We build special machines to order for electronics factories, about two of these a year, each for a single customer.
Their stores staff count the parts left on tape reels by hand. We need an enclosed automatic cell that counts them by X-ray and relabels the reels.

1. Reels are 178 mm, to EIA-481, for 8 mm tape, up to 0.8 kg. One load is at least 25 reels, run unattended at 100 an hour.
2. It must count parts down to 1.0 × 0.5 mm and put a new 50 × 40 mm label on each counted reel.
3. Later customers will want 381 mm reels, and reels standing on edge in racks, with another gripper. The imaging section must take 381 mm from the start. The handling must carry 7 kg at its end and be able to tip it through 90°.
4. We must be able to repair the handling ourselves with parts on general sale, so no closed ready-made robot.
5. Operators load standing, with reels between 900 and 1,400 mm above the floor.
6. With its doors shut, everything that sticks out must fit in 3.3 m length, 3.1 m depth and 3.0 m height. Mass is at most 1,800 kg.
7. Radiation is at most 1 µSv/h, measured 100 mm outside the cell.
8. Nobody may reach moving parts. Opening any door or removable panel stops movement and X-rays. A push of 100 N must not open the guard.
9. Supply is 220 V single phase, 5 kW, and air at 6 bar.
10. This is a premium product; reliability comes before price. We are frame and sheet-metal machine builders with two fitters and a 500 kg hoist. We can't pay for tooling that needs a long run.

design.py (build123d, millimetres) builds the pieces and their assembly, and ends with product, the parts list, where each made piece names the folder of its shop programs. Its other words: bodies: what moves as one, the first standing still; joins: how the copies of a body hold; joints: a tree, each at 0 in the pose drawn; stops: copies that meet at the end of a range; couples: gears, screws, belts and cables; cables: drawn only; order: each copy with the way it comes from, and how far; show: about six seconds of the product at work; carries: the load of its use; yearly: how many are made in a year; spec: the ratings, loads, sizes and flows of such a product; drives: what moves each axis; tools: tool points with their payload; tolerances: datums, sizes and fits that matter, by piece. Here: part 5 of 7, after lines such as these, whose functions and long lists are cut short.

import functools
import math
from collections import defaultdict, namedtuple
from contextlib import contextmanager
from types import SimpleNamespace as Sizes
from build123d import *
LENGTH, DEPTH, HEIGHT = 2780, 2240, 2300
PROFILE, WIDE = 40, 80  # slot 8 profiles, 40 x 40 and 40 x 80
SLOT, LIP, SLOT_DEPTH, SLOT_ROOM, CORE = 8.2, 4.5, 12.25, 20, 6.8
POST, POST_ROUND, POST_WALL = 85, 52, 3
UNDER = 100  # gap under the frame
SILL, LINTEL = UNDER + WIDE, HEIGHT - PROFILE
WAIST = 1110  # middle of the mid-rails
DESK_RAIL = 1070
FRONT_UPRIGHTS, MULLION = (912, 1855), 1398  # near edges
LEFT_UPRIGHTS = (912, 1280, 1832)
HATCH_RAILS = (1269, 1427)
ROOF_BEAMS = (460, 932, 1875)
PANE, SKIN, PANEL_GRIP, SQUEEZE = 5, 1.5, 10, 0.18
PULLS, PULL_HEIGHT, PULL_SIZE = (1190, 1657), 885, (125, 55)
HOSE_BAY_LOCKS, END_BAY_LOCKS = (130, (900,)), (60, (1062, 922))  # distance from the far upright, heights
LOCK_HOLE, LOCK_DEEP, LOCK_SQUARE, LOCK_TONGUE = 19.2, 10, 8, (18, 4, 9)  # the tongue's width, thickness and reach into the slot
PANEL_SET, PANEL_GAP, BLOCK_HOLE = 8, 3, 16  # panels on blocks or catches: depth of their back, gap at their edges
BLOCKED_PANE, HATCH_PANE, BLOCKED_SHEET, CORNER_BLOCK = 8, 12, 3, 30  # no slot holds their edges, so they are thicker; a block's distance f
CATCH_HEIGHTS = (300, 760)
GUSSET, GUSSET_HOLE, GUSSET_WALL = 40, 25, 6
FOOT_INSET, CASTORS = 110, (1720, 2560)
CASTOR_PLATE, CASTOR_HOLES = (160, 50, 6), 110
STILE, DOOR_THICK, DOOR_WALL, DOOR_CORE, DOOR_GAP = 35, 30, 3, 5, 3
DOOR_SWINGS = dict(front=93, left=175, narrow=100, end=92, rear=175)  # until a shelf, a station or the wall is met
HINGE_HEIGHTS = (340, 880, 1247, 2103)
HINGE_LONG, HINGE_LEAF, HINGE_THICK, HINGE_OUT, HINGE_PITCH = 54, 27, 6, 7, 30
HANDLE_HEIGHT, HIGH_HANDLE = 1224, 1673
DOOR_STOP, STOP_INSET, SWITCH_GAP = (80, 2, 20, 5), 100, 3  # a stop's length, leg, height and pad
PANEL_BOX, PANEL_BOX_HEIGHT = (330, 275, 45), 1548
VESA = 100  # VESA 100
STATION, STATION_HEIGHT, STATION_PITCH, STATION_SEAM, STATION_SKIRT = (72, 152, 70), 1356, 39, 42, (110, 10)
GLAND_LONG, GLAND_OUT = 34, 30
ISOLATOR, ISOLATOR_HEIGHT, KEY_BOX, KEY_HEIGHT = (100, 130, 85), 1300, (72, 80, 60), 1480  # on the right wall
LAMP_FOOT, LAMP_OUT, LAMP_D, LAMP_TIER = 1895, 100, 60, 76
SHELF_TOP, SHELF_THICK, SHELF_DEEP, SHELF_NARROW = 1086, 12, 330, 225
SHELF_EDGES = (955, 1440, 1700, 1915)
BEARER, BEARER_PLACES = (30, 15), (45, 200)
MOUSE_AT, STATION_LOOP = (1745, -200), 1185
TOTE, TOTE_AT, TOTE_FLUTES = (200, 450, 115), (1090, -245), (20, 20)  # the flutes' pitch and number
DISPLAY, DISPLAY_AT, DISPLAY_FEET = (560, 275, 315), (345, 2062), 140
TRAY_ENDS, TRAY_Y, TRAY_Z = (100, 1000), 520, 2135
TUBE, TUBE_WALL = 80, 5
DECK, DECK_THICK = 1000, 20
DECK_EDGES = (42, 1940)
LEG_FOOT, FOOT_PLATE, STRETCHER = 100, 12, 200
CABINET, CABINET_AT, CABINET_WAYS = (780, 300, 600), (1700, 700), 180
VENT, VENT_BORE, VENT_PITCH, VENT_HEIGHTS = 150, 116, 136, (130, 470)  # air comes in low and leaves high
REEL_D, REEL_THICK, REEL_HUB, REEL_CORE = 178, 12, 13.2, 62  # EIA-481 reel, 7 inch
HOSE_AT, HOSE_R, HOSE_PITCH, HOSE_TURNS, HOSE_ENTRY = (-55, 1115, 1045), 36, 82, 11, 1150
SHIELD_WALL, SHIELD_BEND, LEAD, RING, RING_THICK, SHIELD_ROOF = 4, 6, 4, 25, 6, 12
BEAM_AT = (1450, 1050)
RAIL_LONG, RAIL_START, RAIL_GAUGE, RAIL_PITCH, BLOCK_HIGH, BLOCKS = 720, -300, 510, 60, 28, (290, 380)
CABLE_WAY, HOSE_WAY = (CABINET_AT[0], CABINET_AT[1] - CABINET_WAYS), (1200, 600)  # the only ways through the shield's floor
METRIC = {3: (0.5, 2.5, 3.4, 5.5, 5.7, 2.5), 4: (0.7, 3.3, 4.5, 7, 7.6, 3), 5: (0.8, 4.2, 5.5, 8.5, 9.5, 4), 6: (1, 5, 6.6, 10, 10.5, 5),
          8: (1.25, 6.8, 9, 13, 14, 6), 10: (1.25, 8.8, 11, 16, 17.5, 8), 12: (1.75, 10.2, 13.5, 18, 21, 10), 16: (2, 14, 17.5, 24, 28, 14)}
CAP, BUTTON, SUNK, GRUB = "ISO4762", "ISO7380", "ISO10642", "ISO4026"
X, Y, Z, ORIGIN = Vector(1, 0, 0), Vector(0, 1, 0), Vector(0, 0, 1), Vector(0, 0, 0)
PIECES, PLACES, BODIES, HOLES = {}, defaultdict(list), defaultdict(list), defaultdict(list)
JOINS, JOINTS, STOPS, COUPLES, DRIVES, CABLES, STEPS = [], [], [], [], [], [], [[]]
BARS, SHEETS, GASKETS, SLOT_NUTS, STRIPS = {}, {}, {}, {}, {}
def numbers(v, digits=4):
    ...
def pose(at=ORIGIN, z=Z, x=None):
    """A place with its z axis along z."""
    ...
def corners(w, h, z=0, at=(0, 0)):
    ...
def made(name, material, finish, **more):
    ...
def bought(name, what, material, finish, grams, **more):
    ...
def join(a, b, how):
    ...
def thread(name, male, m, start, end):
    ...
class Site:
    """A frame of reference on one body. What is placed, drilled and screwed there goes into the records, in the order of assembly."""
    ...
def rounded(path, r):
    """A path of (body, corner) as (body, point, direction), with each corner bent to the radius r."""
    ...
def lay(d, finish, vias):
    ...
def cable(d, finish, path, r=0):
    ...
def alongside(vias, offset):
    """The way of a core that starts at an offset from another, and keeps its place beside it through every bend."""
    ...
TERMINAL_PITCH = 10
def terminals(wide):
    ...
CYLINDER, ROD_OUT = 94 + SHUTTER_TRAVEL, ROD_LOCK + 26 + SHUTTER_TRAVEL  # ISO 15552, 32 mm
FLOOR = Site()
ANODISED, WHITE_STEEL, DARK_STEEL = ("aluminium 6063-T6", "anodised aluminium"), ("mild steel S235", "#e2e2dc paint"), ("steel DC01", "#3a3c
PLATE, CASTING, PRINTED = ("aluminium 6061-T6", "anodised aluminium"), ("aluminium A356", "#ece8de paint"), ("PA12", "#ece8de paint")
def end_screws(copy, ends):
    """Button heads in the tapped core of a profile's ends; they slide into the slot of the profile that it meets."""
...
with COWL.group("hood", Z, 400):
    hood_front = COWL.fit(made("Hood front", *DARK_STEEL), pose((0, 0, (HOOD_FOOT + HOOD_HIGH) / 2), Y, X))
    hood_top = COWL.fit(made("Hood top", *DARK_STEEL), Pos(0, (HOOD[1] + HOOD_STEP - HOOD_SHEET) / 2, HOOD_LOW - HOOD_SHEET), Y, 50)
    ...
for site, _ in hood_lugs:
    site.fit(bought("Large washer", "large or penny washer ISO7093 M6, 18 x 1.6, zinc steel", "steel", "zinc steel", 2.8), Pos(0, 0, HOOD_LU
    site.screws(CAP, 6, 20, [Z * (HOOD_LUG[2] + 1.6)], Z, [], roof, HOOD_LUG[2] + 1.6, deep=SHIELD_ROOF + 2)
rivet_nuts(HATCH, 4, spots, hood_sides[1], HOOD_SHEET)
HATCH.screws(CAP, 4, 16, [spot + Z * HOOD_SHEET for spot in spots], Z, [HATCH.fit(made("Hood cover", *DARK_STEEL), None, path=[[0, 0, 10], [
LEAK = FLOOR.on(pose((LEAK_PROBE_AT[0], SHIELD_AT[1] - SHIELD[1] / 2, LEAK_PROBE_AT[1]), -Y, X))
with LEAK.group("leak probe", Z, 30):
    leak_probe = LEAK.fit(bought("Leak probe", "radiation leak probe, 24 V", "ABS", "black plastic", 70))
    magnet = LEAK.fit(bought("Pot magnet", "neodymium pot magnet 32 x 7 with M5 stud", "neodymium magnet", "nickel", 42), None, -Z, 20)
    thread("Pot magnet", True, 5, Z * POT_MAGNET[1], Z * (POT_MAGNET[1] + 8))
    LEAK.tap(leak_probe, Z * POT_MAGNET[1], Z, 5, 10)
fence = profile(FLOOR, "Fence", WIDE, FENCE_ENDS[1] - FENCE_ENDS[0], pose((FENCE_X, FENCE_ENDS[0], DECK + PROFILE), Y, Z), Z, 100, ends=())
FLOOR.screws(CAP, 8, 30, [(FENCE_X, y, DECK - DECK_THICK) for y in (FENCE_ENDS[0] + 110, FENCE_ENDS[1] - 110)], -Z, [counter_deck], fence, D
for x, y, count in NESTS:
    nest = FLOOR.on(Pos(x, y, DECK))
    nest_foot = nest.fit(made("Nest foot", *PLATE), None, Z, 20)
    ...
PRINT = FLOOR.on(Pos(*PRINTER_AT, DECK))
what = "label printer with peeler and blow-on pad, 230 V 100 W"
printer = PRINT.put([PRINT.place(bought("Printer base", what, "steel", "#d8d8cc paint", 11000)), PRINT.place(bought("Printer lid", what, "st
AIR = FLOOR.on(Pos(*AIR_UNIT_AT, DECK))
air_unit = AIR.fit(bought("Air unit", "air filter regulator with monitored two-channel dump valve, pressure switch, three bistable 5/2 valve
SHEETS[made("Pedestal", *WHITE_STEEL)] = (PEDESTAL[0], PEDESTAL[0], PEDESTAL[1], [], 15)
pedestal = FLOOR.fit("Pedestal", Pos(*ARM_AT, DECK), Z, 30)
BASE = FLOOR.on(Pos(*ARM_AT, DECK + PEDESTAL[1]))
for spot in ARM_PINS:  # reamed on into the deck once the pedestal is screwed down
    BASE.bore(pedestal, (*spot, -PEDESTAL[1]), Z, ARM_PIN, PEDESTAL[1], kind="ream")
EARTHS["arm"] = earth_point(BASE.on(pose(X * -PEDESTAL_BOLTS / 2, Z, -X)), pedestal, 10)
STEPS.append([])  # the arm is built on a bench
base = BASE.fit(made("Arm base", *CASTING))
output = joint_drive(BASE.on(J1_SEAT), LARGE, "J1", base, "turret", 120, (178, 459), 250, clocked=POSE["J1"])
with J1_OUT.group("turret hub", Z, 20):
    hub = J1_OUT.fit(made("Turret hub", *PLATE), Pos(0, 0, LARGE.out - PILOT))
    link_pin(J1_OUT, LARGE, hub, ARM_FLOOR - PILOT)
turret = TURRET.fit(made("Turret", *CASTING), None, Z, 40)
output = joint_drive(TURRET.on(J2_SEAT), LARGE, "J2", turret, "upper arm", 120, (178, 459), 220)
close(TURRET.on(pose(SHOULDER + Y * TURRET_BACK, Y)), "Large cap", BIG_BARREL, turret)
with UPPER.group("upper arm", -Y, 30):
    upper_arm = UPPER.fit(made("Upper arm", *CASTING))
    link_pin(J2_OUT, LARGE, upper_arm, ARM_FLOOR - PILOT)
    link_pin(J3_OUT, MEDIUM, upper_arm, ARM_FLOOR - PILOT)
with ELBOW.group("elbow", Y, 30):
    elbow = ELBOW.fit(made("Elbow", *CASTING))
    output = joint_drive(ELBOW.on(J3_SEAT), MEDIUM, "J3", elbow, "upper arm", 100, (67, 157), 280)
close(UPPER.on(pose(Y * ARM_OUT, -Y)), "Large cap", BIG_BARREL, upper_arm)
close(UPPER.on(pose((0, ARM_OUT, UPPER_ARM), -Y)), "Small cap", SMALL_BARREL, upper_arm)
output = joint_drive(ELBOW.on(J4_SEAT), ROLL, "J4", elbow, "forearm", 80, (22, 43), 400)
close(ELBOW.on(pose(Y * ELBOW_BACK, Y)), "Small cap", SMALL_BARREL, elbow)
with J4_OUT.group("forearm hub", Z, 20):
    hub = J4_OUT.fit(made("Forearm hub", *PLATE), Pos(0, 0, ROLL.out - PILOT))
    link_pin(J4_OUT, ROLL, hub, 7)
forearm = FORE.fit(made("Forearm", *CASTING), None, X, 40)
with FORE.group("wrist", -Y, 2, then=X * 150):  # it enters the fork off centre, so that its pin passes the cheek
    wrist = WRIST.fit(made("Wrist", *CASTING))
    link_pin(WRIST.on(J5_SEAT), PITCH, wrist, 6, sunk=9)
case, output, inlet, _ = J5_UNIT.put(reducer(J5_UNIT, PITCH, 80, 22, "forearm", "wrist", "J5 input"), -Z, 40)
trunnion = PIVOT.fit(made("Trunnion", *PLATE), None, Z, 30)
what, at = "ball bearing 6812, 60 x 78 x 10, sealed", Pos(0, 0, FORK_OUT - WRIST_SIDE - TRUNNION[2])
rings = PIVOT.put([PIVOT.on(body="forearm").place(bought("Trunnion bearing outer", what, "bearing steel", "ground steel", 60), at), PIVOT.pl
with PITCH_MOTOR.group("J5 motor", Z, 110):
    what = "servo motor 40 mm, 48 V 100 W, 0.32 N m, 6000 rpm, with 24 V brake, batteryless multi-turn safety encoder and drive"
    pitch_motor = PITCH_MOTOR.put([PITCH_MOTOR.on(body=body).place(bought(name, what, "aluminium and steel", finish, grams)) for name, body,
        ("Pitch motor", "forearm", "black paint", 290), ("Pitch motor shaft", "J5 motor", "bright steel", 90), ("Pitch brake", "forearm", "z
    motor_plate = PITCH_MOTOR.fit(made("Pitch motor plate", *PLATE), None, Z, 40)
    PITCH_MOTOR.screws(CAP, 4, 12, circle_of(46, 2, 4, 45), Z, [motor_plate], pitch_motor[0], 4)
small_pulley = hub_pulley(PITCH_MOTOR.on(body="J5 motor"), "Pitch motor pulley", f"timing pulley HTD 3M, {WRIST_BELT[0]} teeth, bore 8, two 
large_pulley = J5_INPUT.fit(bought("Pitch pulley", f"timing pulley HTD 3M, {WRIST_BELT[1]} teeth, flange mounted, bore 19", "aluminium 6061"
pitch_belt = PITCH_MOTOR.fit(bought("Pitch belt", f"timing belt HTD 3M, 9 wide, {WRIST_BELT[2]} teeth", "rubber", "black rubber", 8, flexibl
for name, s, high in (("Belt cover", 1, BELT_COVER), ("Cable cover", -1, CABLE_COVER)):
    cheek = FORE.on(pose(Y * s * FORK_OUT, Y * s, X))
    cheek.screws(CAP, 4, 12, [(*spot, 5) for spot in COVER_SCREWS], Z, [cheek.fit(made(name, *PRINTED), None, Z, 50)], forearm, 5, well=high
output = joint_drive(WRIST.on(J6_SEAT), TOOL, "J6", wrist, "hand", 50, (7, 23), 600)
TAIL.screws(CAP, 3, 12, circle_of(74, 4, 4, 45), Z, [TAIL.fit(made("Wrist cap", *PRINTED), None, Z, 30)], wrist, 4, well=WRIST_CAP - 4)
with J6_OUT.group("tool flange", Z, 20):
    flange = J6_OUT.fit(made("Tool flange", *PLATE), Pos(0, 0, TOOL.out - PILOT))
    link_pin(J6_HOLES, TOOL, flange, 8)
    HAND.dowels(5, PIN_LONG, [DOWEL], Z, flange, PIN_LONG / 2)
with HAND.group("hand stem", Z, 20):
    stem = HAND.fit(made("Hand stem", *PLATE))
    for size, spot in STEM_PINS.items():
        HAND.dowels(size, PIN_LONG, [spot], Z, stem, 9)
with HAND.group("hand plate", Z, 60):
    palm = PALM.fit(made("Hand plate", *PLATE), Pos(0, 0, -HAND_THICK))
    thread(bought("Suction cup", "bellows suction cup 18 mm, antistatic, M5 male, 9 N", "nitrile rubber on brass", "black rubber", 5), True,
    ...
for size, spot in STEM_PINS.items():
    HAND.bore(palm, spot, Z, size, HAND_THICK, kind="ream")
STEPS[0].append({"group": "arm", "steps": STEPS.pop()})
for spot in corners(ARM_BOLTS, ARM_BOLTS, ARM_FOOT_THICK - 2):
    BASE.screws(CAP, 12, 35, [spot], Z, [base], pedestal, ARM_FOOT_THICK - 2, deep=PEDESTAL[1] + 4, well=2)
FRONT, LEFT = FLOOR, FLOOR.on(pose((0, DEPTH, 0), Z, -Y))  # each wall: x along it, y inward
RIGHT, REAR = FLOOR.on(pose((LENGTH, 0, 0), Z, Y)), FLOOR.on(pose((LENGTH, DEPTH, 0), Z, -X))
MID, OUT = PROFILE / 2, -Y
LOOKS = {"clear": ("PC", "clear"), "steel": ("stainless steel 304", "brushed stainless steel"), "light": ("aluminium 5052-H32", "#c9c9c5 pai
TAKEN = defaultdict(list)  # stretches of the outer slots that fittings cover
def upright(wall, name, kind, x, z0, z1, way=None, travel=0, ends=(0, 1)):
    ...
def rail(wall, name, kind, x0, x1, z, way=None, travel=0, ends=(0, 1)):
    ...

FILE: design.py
def glaze(site, name, x0, x1, z0, z1, way, travel, look="clear", y=MID):
    """A pane or panel in its gasket, for the opening given."""
    w, h, t = x1 - x0, z1 - z0, PANE if look == "clear" else SKIN
    SHEETS[made(name, *LOOKS[look])] = (w + 2 * PANEL_GRIP, h + 2 * PANEL_GRIP, t, [])
    gasket = bought(name + " gasket", f"EPDM panel gasket for slot 8 and {t} mm, {round(2 * (w + h))} long", "rubber EPDM", "black rubber", round(0.1 * (w + h)))
    GASKETS[gasket] = (w, h, t)
    middle = site.on(pose((x0 + w / 2, y, z0 + h / 2), OUT, X))
    with site.group(f"{name} {len(PLACES[name]) + 1}", way, travel):
        pane = middle.fit(name, Pos(0, 0, -t / 2))
        middle.fit(gasket, in_place="wound")
    return pane


def plain_bays(wall, side, x0, x1):
    """Two bays, stainless below and clear above. Gives the upright between them and the second mid rail.
    The first rail covers the key hole behind the second, so a plate joins that one to the upright."""
    middle = (x0 + x1) / 2
    post = upright(wall, "Upright", WIDE, middle - PROFILE, SILL, LINTEL, -X, x1)
    for a, b, ends in ((x0, middle - PROFILE, (0, 1)), (middle + PROFILE, x1, (1,) if wall is REAR else ())):
        glaze(wall, side + " panel", a, b, SILL, WAIST - MID, Z, HEIGHT, "steel")
        mid_rail = rail(wall, side + " mid rail", PROFILE, a, b, WAIST, Z, HEIGHT, ends)
        glaze(wall, side + " pane", a, b, WAIST + MID, LINTEL, Z, HEIGHT)
    SHEETS[made("Joining plate", *PLATE)] = (2 * WIDE - 4, PROFILE - 4, 5, [], 4)
    inside = wall.on(pose((middle + PROFILE, PROFILE, WAIST), Y, X))
    plate = inside.fit("Joining plate", None, Z, 20)
    for s, host in ((-1, post), (1, mid_rail)):
        inside.screws(BUTTON, 8, 16, [(s * x, 0, 5) for x in (MID, WIDE - MID)], Z, [plate], host, 5, slot=True)
    return post, mid_rail


def jamb(wall, x, z, way):
    """On the slot of a face that looks along way into an opening; y points into the cell."""
    return wall.on(pose((x, MID, z), way, Y.cross(way)))


def blocked_pane(wall, name, x0, x1, z0, z1, blocks, t=BLOCKED_PANE, look="clear", windows=()):
    """A pane or sheet that is screwed to blocks in its opening. Each block is (profile, x, z, the way that it looks)."""
    middle = Vector((x0 + x1) / 2, PANEL_SET, (z0 + z1) / 2)
    SHEETS[made(name, *LOOKS[look])] = (x1 - x0 - 2 * PANEL_GAP, z1 - z0 - 2 * PANEL_GAP, t, [(x - middle.X, z - middle.Z, *size) for x, z, *size in windows])
    fitted = []
    for host, *place in blocks:
        site = jamb(wall, *place)
        fitted.append((site, site.fit(bought("Panel block", "panel fixing block for slot 8, with an M5 thread", "zinc", "zinc steel", 45), None, Z, 20)))
        site.screws(CAP, 5, 16, [Z * 5], Z, [fitted[-1][1]], host, 5, well=BLOCK_HOLE + 3, slot=True)
        site.bore(fitted[-1][1], ORIGIN, -Z, METRIC[5][2], 2)
    pane = wall.fit(name, pose(middle, OUT, X), OUT, 40)
    for site, copy in fitted:
        site.screws(BUTTON, 5, 20 if look == "clear" else 10, [(0, PANEL_SET - t - MID, BLOCK_HOLE)], OUT, [pane], copy, t, deep=MID - PANEL_SET)


def side_blocks(bay, hosts, heights):
    return [(host, x, z, way) for host, x, way in zip(hosts, bay, (X, -X)) for z in heights]


def corner_blocks(bay, hosts, heights):
    return [(host, x, z, way) for host, z, way in zip(hosts, heights, (Z, -Z)) for x in (bay[0] + CORNER_BLOCK, bay[1] - CORNER_BLOCK)]


@contextmanager
def lift_out(wall, name, bay, top, hosts, heights, windows=(), **more):
    """A panel of magnetic stainless steel that stands on the sill against catches. Gives its face, from the wall's origin, and its copy."""
    (x0, x1), body, middle = bay, name.lower(), Vector(sum(bay) / 2, PANEL_SET, (SILL + top - PANEL_GAP) / 2)
    SHEETS[made(name, "stainless steel 430", LOOKS["steel"][1])] = (x1 - x0 - 2 * PANEL_GAP, top - PANEL_GAP - SILL, SKIN, [(x - middle.X, z - middle.Z, *size) for x, z, *size in windows])
    for host, *place in side_blocks(bay, hosts, heights):
        site = jamb(wall, *place)
        catch = site.fit(bought("Panel catch", "magnetic catch for slot 8, 40 N", "zinc and ferrite magnet", "zinc steel", 50), None, Z, 20)
        site.screws(CAP, 5, 16, [Z * 5], Z, [catch], host, 5, well=10, slot=True)
        site.bore(catch, ORIGIN, -Z, METRIC[5][2], 2)
    wall.joint(body, "slide", body, middle, OUT, (0, 1000), loose=True, **more)  # it is carried clear of the doors
    with wall.group(body, OUT, 200):
        yield wall.on(pose(Y * (PANEL_SET - SKIN), OUT, X), body), wall.on(body=body).fit(name, pose(middle, OUT, X))


def locked_panel(bay_name, bay, hosts, locks, tongues):
    """Each lock turns a tongue into the far upright's slot. The last tongue enters both uprights, so that neither edge of the panel swings out;
    its lock turns the other way, and the long end goes down."""
    (inset, heights), plugs = locks, []
    joints, ways = [f"{bay_name.lower()} lock {k + 1}" for k in range(len(heights))], [1] * (len(heights) - 1) + [-1]
    with lift_out(LEFT, bay_name + " panel", bay, WAIST - MID, hosts, CATCH_HEIGHTS, after=dict.fromkeys(joints, 90)) as (face, panel):
        for joint, z, way in zip(joints, heights, ways):
            lock = face.on(pose((bay[0] + inset, z, 0), Z, -X))
            lock.bore(panel, ORIGIN, -Z, LOCK_HOLE, SKIN)
            pair = lock.put([lock.place("Panel lock", Rot(0, 0, min(0, 90 * way))), lock.on(body=joint).place("Panel lock plug")], Z, 30)
            lock.fit("Panel lock nut", None, -Z, 22)
            lock.joint(joint, "hinge", joint, axis=Z * way, span=(0, 90), holds_by=pair)
            plugs.append((lock.on(Pos(0, 0, -LOCK_DEEP - 0.1 - LOCK_TONGUE[1]), joint), pair[1]))
    panel_in = STEPS[-1][-2]
    for (site, plug), name, way in zip(plugs, tongues, ways):
        made(name, "mild steel S235", "zinc steel")
        if way < 0:  # it is turned into both slots, and the plug's square enters it as the panel is set in
            with site.before(panel_in):
                site.fit(name, None, Z, 60, turn={"at": numbers(site.point(ORIGIN)), "axis": numbers(site.way(-Z)), "angle": 90})
        else:
            site.fit(name, path=[numbers(site.way(move)) for move in (Z * -3.3, X * -14, Z * -30)])
        site.screws(BUTTON, 5, 10, [ORIGIN], -Z, [], plug, 1, recess=30)  # from inside


# Each wall is put together lying flat, and then stood up.
DESK_BAY = (FRONT_UPRIGHTS[0] + WIDE, FRONT_UPRIGHTS[1])
with FRONT.group("front wall", OUT, 600):
    front_sill = rail(FRONT, "Front bottom rail", WIDE, POST, LENGTH - PROFILE, UNDER + PROFILE, ends=())
    front_uprights = [upright(FRONT, name, WIDE, x, SILL, LINTEL, X, LENGTH) for name, x in zip(("Station upright", "Lamp upright"), FRONT_UPRIGHTS)]
    with FRONT.group("desk rail with mullion", Z, HEIGHT):
        desk_rail = rail(FRONT, "Desk rail", PROFILE, *DESK_BAY, DESK_RAIL, ends=())
        upright(FRONT, "Mullion", PROFILE, MULLION, DESK_RAIL + MID, LINTEL, X, 600)
        end_screws(desk_rail, (0, 1))
    operator_panel = glaze(FRONT, "Operator panel", MULLION + PROFILE, DESK_BAY[1], DESK_RAIL + MID, LINTEL, Z, HEIGHT, "steel", y=MID)
    front_lintel = rail(FRONT, "Front top rail", PROFILE, POST, LENGTH - PROFILE, LINTEL + MID, X, LENGTH, ends=())
roof_beams = [profile(FLOOR, "Roof beam", PROFILE, DEPTH - 2 * PROFILE, pose((x, PROFILE, LINTEL + MID), Y, X), X, LENGTH, ends=(0,)) for x in ROOF_BEAMS]

HOSE_BAY, HATCH_BAY, END_BAY = [(DEPTH - far, DEPTH - near - WIDE) for near, far in zip(LEFT_UPRIGHTS, (*LEFT_UPRIGHTS[1:], DEPTH - PROFILE))]
LEFT_RAILS = (("Hose bay rail", HOSE_BAY, WAIST), *(("Hatch rail", HATCH_BAY, z) for z in HATCH_RAILS), ("Hose bay rail", END_BAY, WAIST))
with LEFT.group("left wall", OUT, 600):
    left_sill = rail(LEFT, "Left bottom rail", WIDE, PROFILE, DEPTH - POST, UNDER + PROFILE, ends=())
    left_uprights = [upright(LEFT, "Upright", WIDE, DEPTH - y - WIDE, SILL, LINTEL, -X, DEPTH) for y in LEFT_UPRIGHTS]
    left_rails = [rail(LEFT, name, PROFILE, *bay, z, Z, HEIGHT, (1,) if bay is END_BAY else (0, 1)) for name, bay, z in LEFT_RAILS]
    left_lintel = rail(LEFT, "Left top rail", PROFILE, PROFILE, DEPTH - POST, LINTEL + MID, -X, DEPTH, ends=())
round_post = profile(FLOOR, "Round post", "post", HEIGHT - UNDER, Pos(0, 0, UNDER), (-1, -1, 0), 300, ends=())
for z, front, left in ((UNDER + MID, front_sill, left_sill), (LINTEL + MID, front_lintel, left_lintel)):
    gusset(FLOOR, (POST, PROFILE, z), X, Y, (front, True), (round_post, True))
    gusset(FLOOR, (PROFILE, POST, z), Y, X, (left, True), (round_post, True))


def roof_pane(k):
    """It lies in the slots of the beams on either side."""
    x0, x1 = (MID, *ROOF_BEAMS, LENGTH - MID)[k:k + 2]
    name, w, h = made(f"Roof pane {'ABCD'[k]}", "PC", "clear"), x1 - x0 - PROFILE + 2 * PANEL_GRIP, DEPTH - 2 * PROFILE + 2 * PANEL_GRIP
    nick, big = 2 * PANEL_GRIP + 6, 2 * (POST - PROFILE + PANEL_GRIP + GUSSET + 3)
    SHEETS[name] = (w, h, PANE, {0: [(-w / 2, -h / 2, big, big), (-w / 2, h / 2, nick, nick)], 3: [(w / 2, s * h / 2, nick, nick) for s in (-1, 1)]}.get(k, []))
    return FLOOR.fit(name, Pos((x0 + x1) / 2, DEPTH / 2, LINTEL + MID - SLOT / 2), Y, DEPTH + 50)


with RIGHT.group("right wall", OUT, 600):
    right_sill = rail(RIGHT, "Right bottom rail", WIDE, PROFILE, DEPTH - PROFILE, UNDER + PROFILE, ends=())
    right_upright, right_rail = plain_bays(RIGHT, "Right", PROFILE, DEPTH - PROFILE)
    right_lintel = rail(RIGHT, "Right top rail", PROFILE, PROFILE, DEPTH - PROFILE, LINTEL + MID, -X, DEPTH, ends=(0,))
    end_screws(right_sill, (0,))
    right_post = upright(RIGHT, "Corner post", PROFILE, 0, UNDER, HEIGHT, Z, HEIGHT, ends=())
STILL_OPEN = STEPS[0][-2]
through_screws(right_post, 1, front_sill, front_lintel)
roof_panes = [roof_pane(k) for k in range(4)]
for pane, *beams in zip(roof_panes, [left_lintel, *roof_beams], [*roof_beams, right_lintel]):
    for beam in beams:
        join(pane, beam, "rests")
with REAR.group("rear wall", OUT, 600):  # it has a door like the front's end door, behind the printer
    rear_sill = rail(REAR, "Rear bottom rail", WIDE, PROFILE, LENGTH - PROFILE, UNDER + PROFILE, ends=())
    rear_upright = upright(REAR, "Upright", WIDE, FRONT_UPRIGHTS[1], SILL, LINTEL, X, LENGTH)
    plain_bays(REAR, "Rear", PROFILE, FRONT_UPRIGHTS[1])
    rear_lintel = rail(REAR, "Rear top rail", PROFILE, PROFILE, LENGTH - PROFILE, LINTEL + MID, X, LENGTH, ends=())
    for copy in (rear_sill, rear_lintel):
        end_screws(copy, (0, 1))
    rear_posts = [upright(REAR, "Corner post", PROFILE, x, UNDER, HEIGHT, Z, HEIGHT, ends=()) for x in (0, LENGTH - PROFILE)]
through_screws(rear_posts[0], 1, right_sill, right_rail, right_lintel)
through_screws(rear_posts[1], 0, left_sill, left_rails[-1], left_lintel)
through_screws(rear_lintel, 1, *roof_beams)
access_holes()
post_cap = FLOOR.fit(made("Post cap", "aluminium 5052-H32", "black paint"), Pos(0, 0, HEIGHT), Z, 30)
FLOOR.screws(BUTTON, 8, 16, [(POST - MID, POST - MID, HEIGHT + 3)], Z, [post_cap], round_post, 3)

bought("Guard foot", "levelling foot M12, base 60, 128 high, 500 kg", "zinc steel", "zinc steel", 190)
thread("Guard foot", True, 12, (0, 0, 35), (0, 0, UNDER + 28))
for name, finish, grams in (("Castor fork", "zinc steel", 380), ("Castor wheel", "dark grey plastic", 150)):
    bought(name, "swivel castor, 75 mm wheel, M12 stem, 94 high", "steel and polyurethane", finish, grams)
UNDER_PLATE = UNDER - CASTOR_PLATE[2]
thread("Castor fork", True, 12, (0, 0, UNDER_PLATE), (0, 0, UNDER + 28))

SHEETS[made("Castor plate", *WHITE_STEEL)] = (*CASTOR_PLATE, [], 3)
for y, sill in ((MID, front_sill), (DEPTH - MID, rear_sill)):
    for x in CASTORS:
        below = FLOOR.on(Pos(x + CASTOR_HOLES / 2, y, UNDER_PLATE))
        plate = below.fit("Castor plate", None, -Z, 20)
        below.screws(BUTTON, 8, 16, [ORIGIN], -Z, [plate], sill, CASTOR_PLATE[2], slot=True)
        for s in (-1, 1):
            below.bore(plate, X * s * CASTOR_HOLES / 2, Z, METRIC[12][2], CASTOR_PLATE[2])
        FLOOR.tap(sill, (x, y, UNDER), Z, 12, 31)
        FLOOR.put([FLOOR.place(name, pose((x, y, 0), Z, Y * (DEPTH / 2 - y))) for name in ("Castor fork", "Castor wheel")], -Z, 45)
for wall, sill, x, under in ((FRONT, front_sill, FOOT_INSET + POST, UNDER), (FRONT, front_sill, LENGTH - FOOT_INSET, UNDER_PLATE), (REAR, rear_sill, FOOT_INSET, UNDER_PLATE),
                             (REAR, rear_sill, LENGTH - FOOT_INSET, UNDER), (LEFT, left_sill, FOOT_INSET, UNDER)):
    wall.tap(sill, (x, MID, UNDER), Z, 12, 31)
    foot(wall, "Guard foot", 12, (x, MID, 0), under)
with FLOOR.before(STILL_OPEN):
    gusset(FLOOR, (FRONT_UPRIGHTS[0] + MID, PROFILE, DECK), Y, Z, (arm_deck, False), (front_uprights[0], True))
    for y, copy in zip(LEFT_UPRIGHTS[::2], left_uprights[::2]):
        gusset(FLOOR, (PROFILE, y + MID, DECK), X, Z, (arm_deck, False), (copy, True))
    EARTHS["guard"] = earth_point(FLOOR.on(pose((1500, PROFILE, UNDER + MID), Y, -Z)), front_sill, 10, slot=True)

# Every opening of the left wall is closed, so that nobody reaches the arm or crawls under the table.
# A push of 100 N moves no corner or edge of a pane more than 15 mm, of the 32 mm of profile behind it.
hose_sides, hatch_sides, end_sides = zip([*left_uprights[1:], rear_posts[1]], left_uprights)
low, high = HATCH_RAILS
blocked_pane(LEFT, "Hose bay pane", *HOSE_BAY, WAIST + MID, LINTEL, side_blocks(HOSE_BAY, hose_sides, (1160, 1695, 2230)), windows=[(DEPTH - HOSE_ENTRY, WAIST + MID, 12, 24)])
blocked_pane(LEFT, "Lower hatch pane", *HATCH_BAY, SILL, low - MID, side_blocks(HATCH_BAY, hatch_sides, (445, 890)) + corner_blocks(HATCH_BAY, (left_sill, left_rails[1]), (SILL, low - MID)))
blocked_pane(LEFT, "Middle hatch pane", *HATCH_BAY, low + MID, high - MID, side_blocks(HATCH_BAY, hatch_sides, [(low + high) / 2]))
blocked_pane(LEFT, "Hatch pane", *HATCH_BAY, high + MID, LINTEL, side_blocks(HATCH_BAY, hatch_sides, [(high + MID + LINTEL) / 2]) + [(left_rails[2], sum(HATCH_BAY) / 2, high + MID, Z), (left_lintel, sum(HATCH_BAY) / 2, LINTEL, -Z)], HATCH_PANE)
blocked_pane(LEFT, "End bay sheet", *END_BAY, WAIST + MID, LINTEL, side_blocks(END_BAY, end_sides, (1505, 1885)) + corner_blocks(END_BAY, (left_rails[3], left_lintel), (WAIST + MID, LINTEL)), BLOCKED_SHEET, "light")

what = "quarter-turn key lock, 19 mm barrel, 8 mm square, with nut"
bought("Panel lock plug", what, "zinc", "chrome", 15)
for male, name in ((True, "Panel lock"), (False, "Panel lock nut")):
    bought(name, what, "zinc", "chrome", 25 if male else 5, threads=[{"male": male, "d": 19, "pitch": 1, "from": [0, 0, -SKIN], "to": [0, 0, -LOCK_DEEP if male else -SKIN - 4]}])
# Each lift-out panel is interlocked at the edge that opens first: the desk panel, which tilts out by its pulls, at its top, and the locked ones at their foot
DESK_SWITCH, BAY_SWITCHES = jamb(FRONT, sum(DESK_BAY) / 2, DESK_RAIL - MID, -Z), [jamb(LEFT, sum(bay) / 2, SILL, Z) for bay in (HOSE_BAY, END_BAY)]
for site, host in zip((DESK_SWITCH, *BAY_SWITCHES), (desk_rail, left_sill, left_sill)):
    safety_switch(site, host)
locked_panel("Hose bay", HOSE_BAY, hose_sides, HOSE_BAY_LOCKS, ["Hose bay tongue"])
locked_panel("End bay", END_BAY, end_sides, END_BAY_LOCKS, ["End bay tongue", "End bay double tongue"])
with lift_out(FRONT, "Desk panel", DESK_BAY, DESK_RAIL - MID, front_uprights, (CATCH_HEIGHTS[0], PULL_HEIGHT + 60), [(x, PULL_HEIGHT, PULL_SIZE[0] - 9.8, PULL_SIZE[1] - 9.8) for x in PULLS]) as (face, panel):
    for x in PULLS:
        join(face.fit(bought("Recessed pull", "recessed pull 125 x 55, snap-in", "PA6", "dark grey plastic", 35), Pos(x, PULL_HEIGHT), Z, 40), panel, "snap")


# ================================================================ doors: layout
def door(wall, body, size, stiles, hinged, latched, bottom, grip, post, sill, lintel):
    """A door between the frame's edges at hinged and latched. size and stiles name its pieces."""
    hand = 1 if latched > hinged else -1
    leaf = wall.on(body=body)
    x0, x1, z0, z1, y = min(hinged, latched) + DOOR_GAP, max(hinged, latched) - DOOR_GAP, bottom + DOOR_GAP, LINTEL - DOOR_GAP, DOOR_THICK / 2
    inner, half, tall = (x0 + STILE, x1 - STILE), STILE / 2, bottom < WAIST - WIDE
    hinges = [z for z in HINGE_HEIGHTS if z > z0]

    def member(name, kind, length, at, way=None, travel=0):
        BARS[made(name, *ANODISED)] = (kind, length)
        return leaf.fit(name, at, way, travel)

    for host, z, way in ((lintel, LINTEL, -Z), (sill, bottom, Z)):  # the door shuts against these, and never meets its switch
        site = jamb(wall, latched - hand * STOP_INSET, z, way)
        what = "door stop for slot 8, with a rubber pad"
        stop, pad = site.put([site.place(bought("Door stop", what, "steel S355", "zinc steel", 100)), site.place(bought("Door stop pad", what, "rubber NBR", "black rubber", 7))], Z, 20)
        site.screws(SUNK, 4, 12, [(s * 25, 0, DOOR_STOP[1]) for s in (-1, 1)], Z, [stop], host, DOOR_STOP[1], slot=True)
    DOOR_SWITCHES.append(wall.on(pose(((x0 + x1) / 2, PROFILE, bottom - MID), Y, -X)))
    switch = DOOR_SWITCHES[-1].fit(bought("Door switch", "coded door switch with a spring-driven lock, 1000 N, freed by 24 V 6 W or by a release button inside, two channels", "PBT and steel", "yellow plastic", 350), None, Z, 25, then=Y * 150)
    DOOR_SWITCHES[-1].screws(CAP, 5, 16, [(s * 18, 0, 6) for s in (-1, 1)], Z, [switch], sill, 6, well=10, slot=True, then=Y * 150)
    with wall.group(body, OUT, 500):
        rails = {z0 + half: member(size + " bottom rail", "stile", inner[1] - inner[0], pose((inner[0], y, z0 + half), X, Z))}
        if tall:
            glaze(leaf, size + " panel", *inner, z0 + STILE, WAIST - half, Z, 50, "steel", y)
            rails[WAIST] = member(size + " mid rail", "transom", inner[1] - inner[0], pose((inner[0], y, WAIST), X, Z), Z, 50)
        glaze(leaf, size + " pane", *inner, WAIST + half if tall else z0 + STILE, z1 - STILE, Z, 50, y=y)
        rails[z1 - half] = member(size + " top rail", "stile", inner[1] - inner[0], pose((inner[0], y, z1 - half), X, -Z), Z, 50)
        sides = {}
        for way, edge in ((1, x0), (-1, x1)):
            role = "hinge" if way == hand else "latch"
            sides[role] = member(f"{stiles} {role} stile", "stile", z1 - z0, pose((edge + way * half, y, z0), Z, X * way), X * -way, 50)
            for z, copy in rails.items():
                leaf.bore(sides[role], (edge, y, z), X * way, 11, DOOR_WALL + 1)
                leaf.screws(CAP, 6, 40, [(edge + way * SLOT_DEPTH, y, z)], X * -way, [sides[role]], copy, STILE - SLOT_DEPTH)
        x = latched - hand * (DOOR_GAP + half)
        handle(leaf.on(pose((x, 0, grip), OUT, Z)), sides["latch"], 20)
        x = (x0 + x1) / 2
        actuator = leaf.fit(bought("Door actuator", "coded actuator with a locking pin for a door switch", "PBT and steel", "yellow plastic", 40), pose((x, DOOR_THICK, z0 + half), Y, -X), Y, 30)
        leaf.screws(SUNK, 5, 20, [(x + s * 18, PROFILE - SWITCH_GAP, z0 + half) for s in (-1, 1)], Y, [actuator], rails[z0 + half], PROFILE - DOOR_THICK - SWITCH_GAP, deep=20)
    for z in hinges:
        at = pose((hinged, -HINGE_OUT, z), Z * -hand, X * -hand)
        pair = [site.place(bought(name, "surface hinge 54 x 54 for slot 8 profile", "zinc", "black paint", 55), at) for site, name in ((wall, "Hinge frame leaf"), (leaf, "Hinge door leaf"))]
        wall.put(pair, OUT, 30)
        for site, copy, x0, into in ((wall, pair[0], hinged - hand * MID, post), (leaf, pair[1], hinged + hand * MID, sides["hinge"])):
            site.screws(SUNK, 5, 16, [(x0, -HINGE_THICK, z + s * HINGE_PITCH / 2) for s in (-1, 1)], OUT, [copy], into, HINGE_THICK, deep=20, slot=site is wall)
        TAKEN[wall, hinged - hand * MID].append((z - HINGE_LONG / 2, z + HINGE_LONG / 2))
    wall.joint(body, "hinge", body, (hinged, -HINGE_OUT, WAIST), Z * -hand, (0, DOOR_SWINGS[body.split()[0]]), holds_by="hand")
    STOPS.append(dict(joint=body, at=0, between=[rails[z0 + half], pad]))


DOOR_SWITCHES = []
door(FRONT, "front door", "Wide door", "Right", FRONT_UPRIGHTS[0], POST, SILL, HANDLE_HEIGHT, front_uprights[0], front_sill, front_lintel)
door(LEFT, "left door", "Wide door", "Left", DEPTH - LEFT_UPRIGHTS[0], DEPTH - POST, SILL, HANDLE_HEIGHT, left_uprights[0], left_sill, left_lintel)
door(FRONT, "narrow door", "Narrow door", "Short", DESK_BAY[0], MULLION, DESK_RAIL + MID, HIGH_HANDLE, front_uprights[0], desk_rail, front_lintel)
door(FRONT, "end door", "End door", "Left", FRONT_UPRIGHTS[1] + WIDE, LENGTH - PROFILE, SILL, HANDLE_HEIGHT, front_uprights[1], front_sill, front_lintel)
door(REAR, "rear door", "End door", "Left", FRONT_UPRIGHTS[1] + WIDE, LENGTH - PROFILE, SILL, HANDLE_HEIGHT, rear_upright, rear_sill, rear_lintel)

# ================================================================ operator's place: layout
HMI = FRONT.on(pose(((MULLION + PROFILE + DESK_BAY[1]) / 2, MID - SKIN / 2 - PANEL_BOX[2], PANEL_BOX_HEIGHT), OUT, X))
with HMI.before(STILL_OPEN):
    bush(HMI.on(pose(Z * -(PANEL_BOX[2] + SKIN), -Z)), operator_panel, 20, math.ceil(SKIN))
    HMI.fit(made("Panel box", "stainless steel 304", "brushed stainless steel"), Rot(180, 0, 0), Z, 60)
    what = "touch screen 10.4 inch, 24 V 15 W, VESA 100"
    touch, face = HMI.put([HMI.place(bought("Touch panel", what, "ABS", "dark grey plastic", 1300)), HMI.place(bought("Touch panel glass", what, "glass", "#7f93a0 plastic", 100))], Z, 70)
    join(face, touch, "glue")
    HMI.screws(BUTTON, 4, 10, corners(VESA, VESA, -PANEL_BOX[2] - SKIN), -Z, [operator_panel], touch, SKIN, recess=30)
HMI.bore(touch, (0, 0, -PANEL_BOX[2]), Z, 24, 4)

STATIONS = [FRONT.on(pose((x + PROFILE, 0, STATION_HEIGHT), OUT, X)) for x in FRONT_UPRIGHTS]
for site, x, post in zip(STATIONS, FRONT_UPRIGHTS, front_uprights):
    parts = [site.place(bought(name, "button station with emergency stop (2 NC) and two push buttons, 24 V", "ABS", finish + " plastic", grams)) for name, finish, grams in (
        ("Station base", "black", 160), ("Station lid", "#e4e4de", 90), ("Stop collar", "yellow", 10), ("Stop button", "red", 20), ("Hold button", "yellow", 10), ("Reset button", "blue", 10))]
    site.put(parts, Z, 30)
    site.screws(CAP, 4, 60, corners(PROFILE, STATION[1] - 18, 50), Z, parts[1::-1], post, 50, well=STATION[2] - 50, slot=True)
    for slot in (MID, WIDE - MID):
        TAKEN[FRONT, x + slot].append((STATION_HEIGHT - STATION[1] / 2, STATION_HEIGHT + STATION[1] / 2))

MAINS, KEY = RIGHT.on(pose((DEPTH / 2, 0, ISOLATOR_HEIGHT), OUT, X)), RIGHT.on(pose((DEPTH / 2, 0, KEY_HEIGHT), OUT, Z))
what = "enclosed mains isolator with padlockable handle and two glands, 2 poles and a through terminal for the earth, 230 V 32 A"
isolator = MAINS.put([MAINS.place(bought("Isolator", what, "PC", "#d6d6d0 plastic", 380)), MAINS.place(bought("Isolator handle", what, "PA6", "red plastic", 30))], Z, 30)[0]
key_switch = KEY.fit(bought("Key switch", "key switch in a box, two contacts, the key comes out only when off, 24 V", "ABS", "#d6d6d0 plastic", 190), None, Z, 30)
for site, copy, spots in ((MAINS, isolator, corners(PROFILE, ISOLATOR[1] - 24, 50)), (KEY, key_switch, corners(KEY_BOX[0] - 18, PROFILE, 50))):
    site.screws(CAP, 4, 60, spots[::2], Z, [copy], right_upright, 50, well=ISOLATOR[2] - 50, slot=True)

LAMP = FRONT.on(pose((FRONT_UPRIGHTS[1] + PROFILE, 0, LAMP_FOOT), OUT, X))
parts = [LAMP.place(bought(name, "stack light 60 mm on a wall elbow, red, amber and green lamps, 24 V 6 W", "PC", finish + " plastic", grams)) for name, finish, grams in (
    ("Lamp elbow", "black", 220), ("Lamp body", "grey", 110), ("Green lamp", "#18d070", 70), ("Amber lamp", "#d07818", 70), ("Red lamp", "#8c1e1e", 70))]
LAMP.put(parts, Z, 30)
LAMP.bore(parts[0], ORIGIN, Z, 20, 3)
LAMP.screws(CAP, 5, 16, [(s * MID, -s * 14, 6) for s in (-1, 1)], Z, parts[:1], front_uprights[1], 6, well=40, slot=True)
for slot in (MID, WIDE - MID):
    TAKEN[FRONT, FRONT_UPRIGHTS[1] + slot].append((LAMP_FOOT - 34, LAMP_FOOT + 34))


def slot_strip(wall, name, ends, rails, post_slot, slots):
    """Black strip in a wall's outer slots: those of sill, lintel and rails, and between the fittings those of post and uprights."""
    runs = [(ends, z) for z in (UNDER + MID, SILL - MID, LINTEL + MID)] + rails
    STRIPS[name] = [(pose((x0 + 1, 0, z), X, -Z), x1 - x0 - 2) for (x0, x1), z in runs]
    for x, start, end in [(post_slot, UNDER, HEIGHT)] + [(x, SILL, LINTEL) for x in slots]:
        marks = [start, *(z for span in sorted(TAKEN[wall, x]) for z in span), end]
        STRIPS[name] += [(Pos(x, 0, a + 1), b - a - 2) for a, b in zip(marks[::2], marks[1::2]) if b - a > 50]
    metres = sum(length for _, length in STRIPS[name]) / 1000
    join(wall.fit(bought(name, f"cover strip for slot 8, {metres:.1f} m from the roll, cut to fit", "TPE", "black plastic", round(20 * metres)), None, OUT, 10), round_post, "snap")


BRACKET_TOP, BRACKETS = SHELF_TOP - SHELF_THICK - BEARER[1], (DESK_BAY[0] - MID, DESK_BAY[1] + MID)
for x in BRACKETS:
    TAKEN[FRONT, x].append((BRACKET_TOP - 118, BRACKET_TOP))
slot_strip(FRONT, "Front slot strip", (POST, LENGTH - PROFILE), [], POST - MID, [x + slot for x in FRONT_UPRIGHTS for slot in (MID, WIDE - MID)])
slot_strip(LEFT, "Left slot strip", (PROFILE, DEPTH - POST), [rail[1:] for rail in LEFT_RAILS], DEPTH - POST + MID, [DEPTH - LEFT_UPRIGHTS[0] - slot for slot in (MID, WIDE - MID)])
brackets = []
for x, post in zip(BRACKETS, front_uprights):
    brackets.append(FRONT.fit(bought("Shelf bracket", "shelf bracket 250 x 118, braced, 60 kg", "steel S355", "white paint", 420), Pos(x, 0, BRACKET_TOP), OUT, 30))
    FRONT.screws(BUTTON, 8, 16, [(x, -5, BRACKET_TOP - z) for z in (14, 100)], OUT, brackets[-1:], post, 5, slot=True)
BARS[made("Shelf bearer", "aluminium 6061-T6", "anodised aluminium")] = (("flat", *BEARER), BRACKETS[1] - BRACKETS[0] + 30)
bearers = []
for y in BEARER_PLACES:
    bearers.append(FRONT.fit("Shelf bearer", pose((BRACKETS[0] - 15, -y, BRACKET_TOP + BEARER[1] / 2), X, Y), OUT, 300))
    for x, bracket in zip(BRACKETS, brackets):
        FRONT.screws(SUNK, 5, 20, [(x, -y, BRACKET_TOP + BEARER[1])], Z, bearers[-1:], bracket, BEARER[1], deep=7)
shelves = []
for name, x0, x1 in (("Tote shelf", *SHELF_EDGES[:2]), ("Desk shelf", *SHELF_EDGES[1::2])):
    shelves.append(FRONT.fit(made(name, "phenolic laminate", "#26282a plastic"), Pos(x0, -1, SHELF_TOP - SHELF_THICK), OUT, 350))
    for y, bearer in zip(BEARER_PLACES, bearers):
        FRONT.screws(SUNK, 5, 20, [(x, -y, SHELF_TOP) for x in (x0 + 75, x1 - 75)], Z, shelves[-1:], bearer, SHELF_THICK, deep=BEARER[1] + 2)
tote = FRONT.on(Pos(*TOTE_AT, SHELF_TOP), "tote")
tote_copy = tote.fit(bought("Tote", "ESD tote for 7 inch reels, 450 x 200 x 115", "PP", "black plastic", 650, prop=True), None, OUT, 500)

PIECES["Black reel"] = PIECES["Reel"] | {"finish": "black plastic"}
for k, name in enumerate(("Reel", "Reel", "Black reel")):
    join(tote.fit(name, pose((0, TOTE[1] / 2 - 55 - k * (REEL_THICK + 1), 3 + REEL_D / 2), Y), Z, 200), tote_copy, "rests")
join(FRONT.fit(bought("Mouse", "cordless mouse", "ABS", "black plastic", 90), Pos(*MOUSE_AT, SHELF_TOP), Z, 50), shelves[1], "rests")
FRONT.joint("tote", "slide", "tote", (*TOTE_AT, SHELF_TOP), OUT, (0, 500), loose=True)

with FLOOR.before(STILL_OPEN):
    SHEETS[made("Display plate", "aluminium 5052-H32", "white paint")] = (ROOF_BEAMS[0] + 80, DISPLAY[1] - 15, 8, [])
    plate = FLOOR.fit("Display plate", Pos(ROOF_BEAMS[0] / 2 + 40, DISPLAY_AT[1], HEIGHT), Z, 30)
    for x, copy in ((MID, left_lintel), (ROOF_BEAMS[0], roof_beams[0])):
        FLOOR.screws(CAP, 5, 16, [(x, DISPLAY_AT[1] + s * 118, HEIGHT + 8) for s in (-1, 1)], Z, [plate], copy, 8, slot=True)
    ANDON = FLOOR.on(Pos(*DISPLAY_AT, HEIGHT + 8))
    bush(ANDON, plate, 14, 8)
    what = "production display 24 inch in a steel case with its computer, 24 V 60 W"
    case = ANDON.put([ANDON.place(bought("Display", what, "steel", "black paint", 11000)), ANDON.place(bought("Display glass", what, "glass", "#8f9fdc plastic", 400))], Z, 30)[0]
    ANDON.screws(SUNK, 5, 20, corners(DISPLAY_FEET, 160, -8), -Z, [plate], case, 8)
    tray = FLOOR.fit(bought("Wire tray", "wire mesh cable tray 100 x 30, 900 long, with two hangers", "steel", "zinc steel", 900), Pos(0, TRAY_Y, TRAY_Z), -Z, 100)
    for x, beam in zip(ROOF_BEAMS[:2], roof_beams):
        FLOOR.screws(CAP, 4, 12, [(x, TRAY_Y + 72, LINTEL - 4)], -Z, [tray], beam, 4, slot=True)


# Their ties and the ducts under the deck are left out
VIOLET, GREY, PALE, BLACK, RED, ORANGE, BLUE, GREEN, BROWN = (colour + " plastic" for colour in ("#7a4ab0", "grey", "#d8d4c8", "black", "red", "#d8683c", "#2a6ac0", "#9ab428", "#6b4226"))
UNDER_DECK, ON_FLOOR = BEAM_Z - TUBE / 2 - 25, 12
ENTRY = sorted((Vector(9.5 * (i + j / 2), 8.25 * j) for i in range(-4, 5) for j in range(-4, 5)), key=lambda p: round(p.length))  # places in a cable entry
USED, TAILS = defaultdict(int), []


def take(what):
    USED[what] += 1
    return USED[what] - 1


def terminal(name, row=1):
    """From a device's next free terminal, in its upper or lower row, to a lane behind the cabinet's cover."""
    w, high, deep = DEVICES[name][:3]
    at = Vector((take((name, row)) - (terminals(w) - 1) / 2) * TERMINAL_PITCH, row * (high / 2 - 7))
    return DEVICE_SITES[name].path(at + Z * (deep - 22), at + Z * (215 + 10 * (take("lane") % 6)))


def stripped(name, row, d):
    """The end of a three-core mains cord: live and neutral go to a breaker, and the earth core, the longest, straight to the earth terminals. Gives the cord's way from there."""
    (live, lane), (neutral, _), (earth, _) = ([p for _, p in terminal(*at)] for at in ((name, row), (name, row), ("Earth terminals", -1)))
    core, middle = round(d / 3, 1), (live + neutral) / 2
    sheath, level, between_rows = middle + X * 85, live.X + 40 + 8 * take("cord"), DEVICE_SITES["Earth terminals"].at.position.Z
    for finish, end, s in ((BROWN, live, -1), (BLUE, neutral, 1)):
        TAILS.append((core, finish, [("frame", p, X) for p in (end, sheath + Vector(0, s * core / 2, core / 3))]))
    end = sheath - Z * 0.6 * core
    way = FLOOR.path(earth, (level, earth.Y, earth.Z), (level, earth.Y, between_rows), (level, end.Y, between_rows), (level, end.Y, end.Z), end)
    TAILS.append((core, GREEN, rounded(way, 3.2 * core)))
    return FLOOR.path(sheath, (lane.X, sheath.Y, sheath.Z))


def outgoing(d, finish, path):
    """A cable out of the cabinet. If it is a cord that has just been stripped, its cores run on inside the sheath to the far end."""
    vias = rounded(path, 3.5 * d)
    lay(d, finish, vias)
    while TAILS:
        core, colour, tail = TAILS.pop()
        lay(core, colour, tail + alongside(vias, tail[-1][1] - vias[0][1]))


def link(d, finish, a, b):
    """A cable between two devices."""
    rows = (DEVICES[a][3] > DEVICES[b][3]) - (DEVICES[a][3] < DEVICES[b][3])
    first, second = terminal(a, rows or -1), terminal(b, -rows or -1)
    lane = first[1][1].X
    cable(d, finish, [*first, ("frame", Vector(lane, *tuple(second[0][1])[1:])), second[0]], 3.3 * d)


def feed(name, d, up=True):
    """From a device out of the cabinet, through the entry in its roof or its floor; also gives where it comes out."""
    row, own = 1 if up else -1, Site(CONTROLS.at.inverse())
    start = stripped(name, row, d) if name == "Branch breakers" else terminal(name, row)
    lane, way = own.point(start[1][1]), ENTRY[take(up)] + X * (-CABINET_WAYS if up else CABINET_WAYS)
    inside, outside = (CABINET[2] - 36, UNDER_DECK - STRETCHER - TUBE / 2) if up else (36, ON_FLOOR - STRETCHER - TUBE / 2)
    CONTROLS.bore(ENTRY_PLATES[up], way + Z * (CABINET[2] * up - 5), Z, d + 0.1, 10)
    path = start + CONTROLS.path((lane.X, lane.Y, inside), way + Z * inside, way + Z * outside)
    return path, path[-1][1]


def rising(name, d, finish, top, *points):
    """A cable that goes straight up from the cabinet into the shield."""
    path, out = feed(name, d)
    outgoing(d, finish, path[:-1] + FLOOR.path((out.X, out.Y, top), *points))


def riser(x, y, deck):
    """A bushed hole in the deck outside the shield, and the way up through it."""
    with FLOOR.before(STILL_OPEN):
        bush(FLOOR.on(pose((x, y, DECK - DECK_THICK), -Z)), deck, 30, DECK_THICK - 2)
    return Vector(x, y, 0)


def branch(name, d, finish, foot, *points, up=True):
    """A cable that runs under the table to foot, and rises from there."""
    path, out = feed(name, d, up)
    outgoing(d, finish, path + FLOOR.path((foot.X, foot.Y, out.Z), *points))


# The cabinet
for d, finish, a, b in ((8, BLACK, "Main breaker", "Mains filter"), (8, BLACK, "Mains filter", "Contactor"), (8, BLACK, "Contactor", "Drive supply"),
                        *((4, GREEN, name, "Earth terminals") for name in ("Mains filter", "Drive supply", "Control supply")),
                        (8, BLACK, "Mains filter", "Branch breakers"), (8, BLACK, "Contactor", "Branch breakers"), (6, BLACK, "Branch breakers", "Control supply"),
                        (7.5, RED, "Drive supply", "Bus fuses"), (7.5, BLACK, "Drive supply", "Bus fuses"), (4, RED, "Control supply", "Control fuses"), (4, BLACK, "Control supply", "Control fuses"),
                        (4, GREY, "Safety relay", "Contactor"), (6, BLACK, "Bus fuses", "Drawer drive"), (4, GREY, "Safety relay", "Arm controller"), (4, GREY, "Safety relay", "Drawer drive"),
                        *((5, GREY, "Control fuses", name) for name in ("Safety relay", "PLC", "Arm controller", "Industrial PC")),
                        *((4, VIOLET, "PLC", name) for name in ("Safety relay", "Arm controller", "Drawer drive", "Industrial PC"))):
    link(d, finish, a, b)
inlet, outlet = (MAINS.point((s * MID, -ISOLATOR[1] / 2 - GLAND_LONG, GLAND_OUT)) for s in (1, -1))
PLUG = FLOOR.on(pose((inlet.X + 40, DEPTH - 400, 33), Y))
PLUG.fit(bought("Mains plug", "mains plug IEC 60309, 230 V 32 A, with earth, on a cord 3 x 4 mm2", "PA6", "blue plastic", 220), None, Z, 20)
cable(13, BLACK, FLOOR.path(inlet, (inlet.X, inlet.Y, ON_FLOOR), (inlet.X + 40, inlet.Y + 400, ON_FLOOR)) + PLUG.path(Z * -110, ORIGIN), 60)
below = GLAND.point(Z * (GLAND.at.position.Z - ON_FLOOR))
outgoing(13, BLACK, stripped("Main breaker", -1, 13) + GLAND.path(Z * -120) + FLOOR.path(below, (LENGTH - 200, below.Y, ON_FLOOR), (outlet.X, outlet.Y, ON_FLOOR), outlet))
end, bend = (KEY.point((0, -KEY_BOX[1] / 2 - GLAND_LONG - y, GLAND_OUT)) for y in (0, 25))
branch("Safety relay", 5, GREY, bend, bend, end, up=False)
lead = terminal("Control fuses", -1)
lane = Site(CONTROLS.at.inverse()).point(lead[1][1])
cable(3, GREY, lead + CONTROLS.path((lane.X, lane.Y, VENT_HEIGHTS[0] + 170), (CABINET[0] / 2 - 45, lane.Y, VENT_HEIGHTS[0] + 170), (CABINET[0] / 2 - 45, lane.Y, VENT_HEIGHTS[0])) + FAN.path((0, 0, -30), (0, 0, 2)))

# An earth wire for each metal body
for name in ("cabinet", "cover"):
    lead = terminal("Earth terminals")
    lane, lug = lead[1][1], EARTHS[name][0][1]
    over_breaker = FLOOR.path((lane.X, lane.Y, lug.Z), (lane.X, lug.Y, lug.Z)) if name == "cabinet" else []
    cable(4, GREEN, lead + over_breaker + EARTHS[name], 14)
for name, up in (("table", False), ("guard", False), ("arm", True)):
    ends = [p for _, p in EARTHS[name]]
    branch("Earth terminals", 4, GREEN, riser(ends[0].X, ends[0].Y, arm_deck) if up else ends[0], *ends, up=up)
PAST_DECK = DECK_EDGES[1] + 12
for name in ("shield", "hood"):
    ends = [p for _, p in EARTHS[name]]
    branch("Earth terminals", 4, GREEN, Vector(PAST_DECK, ends[0].Y), (PAST_DECK, ends[0].Y, ends[0].Z), *ends)

# The counter
controller_back = ROOF.point((CONTROLLER_AT[0] + 175, CONTROLLER_AT[1], SHIELD_ROOF + 120))
for name, d, finish, rise in (("Branch breakers", 8, BLACK, 0), ("Safety relay", 4, GREY, 30), ("Industrial PC", 5, GREY, 60)):
    rising(name, d, finish, controller_back.Z + rise, controller_back + Vector(60, 0, rise), controller_back + Z * rise)
for name, d, finish, end in (("Drawer drive", 7, ORANGE, (-30, 0, -50)), ("Drawer drive", 5, VIOLET, (-29.5, 0, -86))):
    end = MOTOR.point(end)
    rising(name, d, finish, end.Z, end - Y * 28, end)
lens = UNDERSIDE.point((-150, 18, 26))
rising("Industrial PC", 5, GREY, lens.Z, lens - Y * 120, lens)
cable(14, BLACK, ROOF.path((CONTROLLER_AT[0] + 90, CONTROLLER_AT[1] + 105, 150), (0, -75, 150)))  # high voltage
past_rails = BEAM_AT[0] + RAIL_START + RAIL_LONG + 11
rising("Industrial PC", 6, GREY, DECK + 30, (past_rails - 110, CABLE_WAY[1], DECK + 30), (past_rails, CABLE_WAY[1], DECK + 4), (past_rails, BEAM_AT[1], DECK + 4), COUNTER.point((260, 0, LEAD + 7)), COUNTER.point((230, 0, LEAD + 7)))
end = SHUTTER_SWITCHES[0].point((-22, 4, 6))
rising("Safety relay", 4, GREY, DECK + 22, (end.X, CABLE_WAY[1], end.Z), end)
cable(4, GREY, SHUTTER_SWITCHES[0].path((22, 4, 6)) + SHUTTER_SWITCHES[1].path((-22, 4, 6)))
end = BARREL.point((0, 27, 43 - CYLINDER))
rising("PLC", 3, GREY, end.Z, (end.X, CABLE_WAY[1], end.Z), end)
(near_top, near_bottom), (far_top, far_bottom) = SERVICE_SWITCHES
near, end = (far_bottom.point((x, 0, 6)) for x in (-230, -22))
branch("Safety relay", 4, GREY, Vector(PAST_DECK, near.Y), (PAST_DECK, near.Y, near.Z), near, end)
cable(4, GREY, far_bottom.path((22, 0, 6)) + near_bottom.path((-22, 0, 6)))
cable(4, GREY, near_bottom.path((22, 0, 6), (COVER[0] / 2 + 6, 0, 6)) + near_top.path((-COVER[0] / 2 - 6, 0, 6), (-22, 0, 6)))
cable(4, GREY, near_top.path((22, 0, 6)) + far_top.path((-22, 0, 6)))

# The junction box on the hood feeds monitor, fan and roof display
BOX = JUNCTION.point((0, 50, 25))  # the middle of its underside
spot = riser(1060, 1345, counter_deck)
for name, k in (("Control fuses", 0), ("Industrial PC", 1)):
    shift = Vector(-9 * k, 0, -9 * k)
    branch(name, 7, PALE, spot + X * (5 - 9 * k), *(Vector(p) + shift for p in ((1065, 1345, 1100), (1078, 1410, 1300), (1078, 1390, 1640), (1078, 1150, 1755), (1078, 990, 1765), (1078, 905, 1830), (1078, 865, 1915), (1078, 780 + 20 * k, 1965))),
           (BOX.X, BOX.Y + 85 + 25 * k, BOX.Z - 35), (BOX.X, BOX.Y + 85 + 25 * k, BOX.Z))
path, out = feed("Industrial PC", 3.5)
COIL, COIL_R = Vector(1090, 400, 1862), 48
fibre = rounded(path + FLOOR.path((1060, 1354, out.Z), (1060, 1354, 1100), (1090, 1405, 1300), (1090, 1385, 1640), (1090, 1150, 1765), (1090, 990, 1775), (1090, 820, 1965), COIL + Vector(0, 120, COIL_R)), 30)
fibre += [("frame", COIL + Vector(-k, 0, COIL_R).rotate(Axis.X, 90 * k), (-Y).rotate(Axis.X, 90 * k)) for k in range(19)]  # its spare length
lay(3.5, ORANGE, fibre + rounded(FLOOR.path(COIL + Vector(-18, 20, -COIL_R), (BOX.X, BOX.Y - 10, COIL.Z - COIL_R), BOX - Y * 10), 70))
cable(7, BLACK, JUNCTION.path((-2, 0, 4), (-2, 0, -60)) + VIEW.path((0, 115, -38), (0, 0, -38), (0, 0, 4)))
cable(3, GREY, JUNCTION.path((5, 0, 4), (5, 0, -35), (5, 150, -35)) + HOOD_FAN.path((-315, -50, -60), (0, 0, -60), (0, 0, 2)))
cable(3, "#c8b040 plastic", LEAK.path((0, 25, 10), (0, 175, 10), (-85, 175, 10), (-215, 95, 10), (-250, 165, 10), (-130, 285, 10), (-130, 370, 14)) + VIEW.path((145, -170, 25)), 40)
screen_foot = Vector(*DISPLAY_AT, 0)
FLOOR.bore(roof_panes[0], screen_foot + Z * (LINTEL + MID - SLOT / 2), Z, 16, PANE)
cable(8, PALE, JUNCTION.path((TRAY_Y - BOX.Y, -32, 75)) + FLOOR.path((DISPLAY_AT[0] + 90, TRAY_Y, TRAY_Z + 7), (DISPLAY_AT[0], TRAY_Y + 30, LINTEL - 20), screen_foot + Z * (LINTEL - 20), ANDON.point((0, 0, 25))))

# The operator's place and the doors
for site, x, post in zip(STATIONS, FRONT_UPRIGHTS, front_uprights):
    x += PROFILE
    with FLOOR.before(STILL_OPEN):
        bush(FLOOR.on(pose((x, PROFILE, UNDER_DECK), Y)), post, 14, 3)
    loop = ((x, -GLAND_OUT, STATION_LOOP), site.point((0, -STATION[1] / 2 - GLAND_LONG, GLAND_OUT)))
    for z, side, end in ((STATION_LOOP, 2.5, loop), (LAMP_FOOT, -2.5, [(x - 2.5, -3, LAMP_FOOT)]))[:1 + (post == front_uprights[1])]:
        with FLOOR.before(STILL_OPEN):
            bush(FLOOR.on(pose((x, 0, z), -Y)), post, 14, 3)
        branch("Safety relay", 5, BLACK, Vector(CABLE_WAY[0] + 3 * side, 90 + side), (x + side, 90 + side, UNDER_DECK), (x + side, MID, UNDER_DECK), (x + side, MID, z), *end)
back = HMI.point((0, 0, 4 - PANEL_BOX[2]))
spot = riser(back.X, 80, counter_deck)
branch("PLC", 7, GREY, spot, spot + Z * back.Z, back)
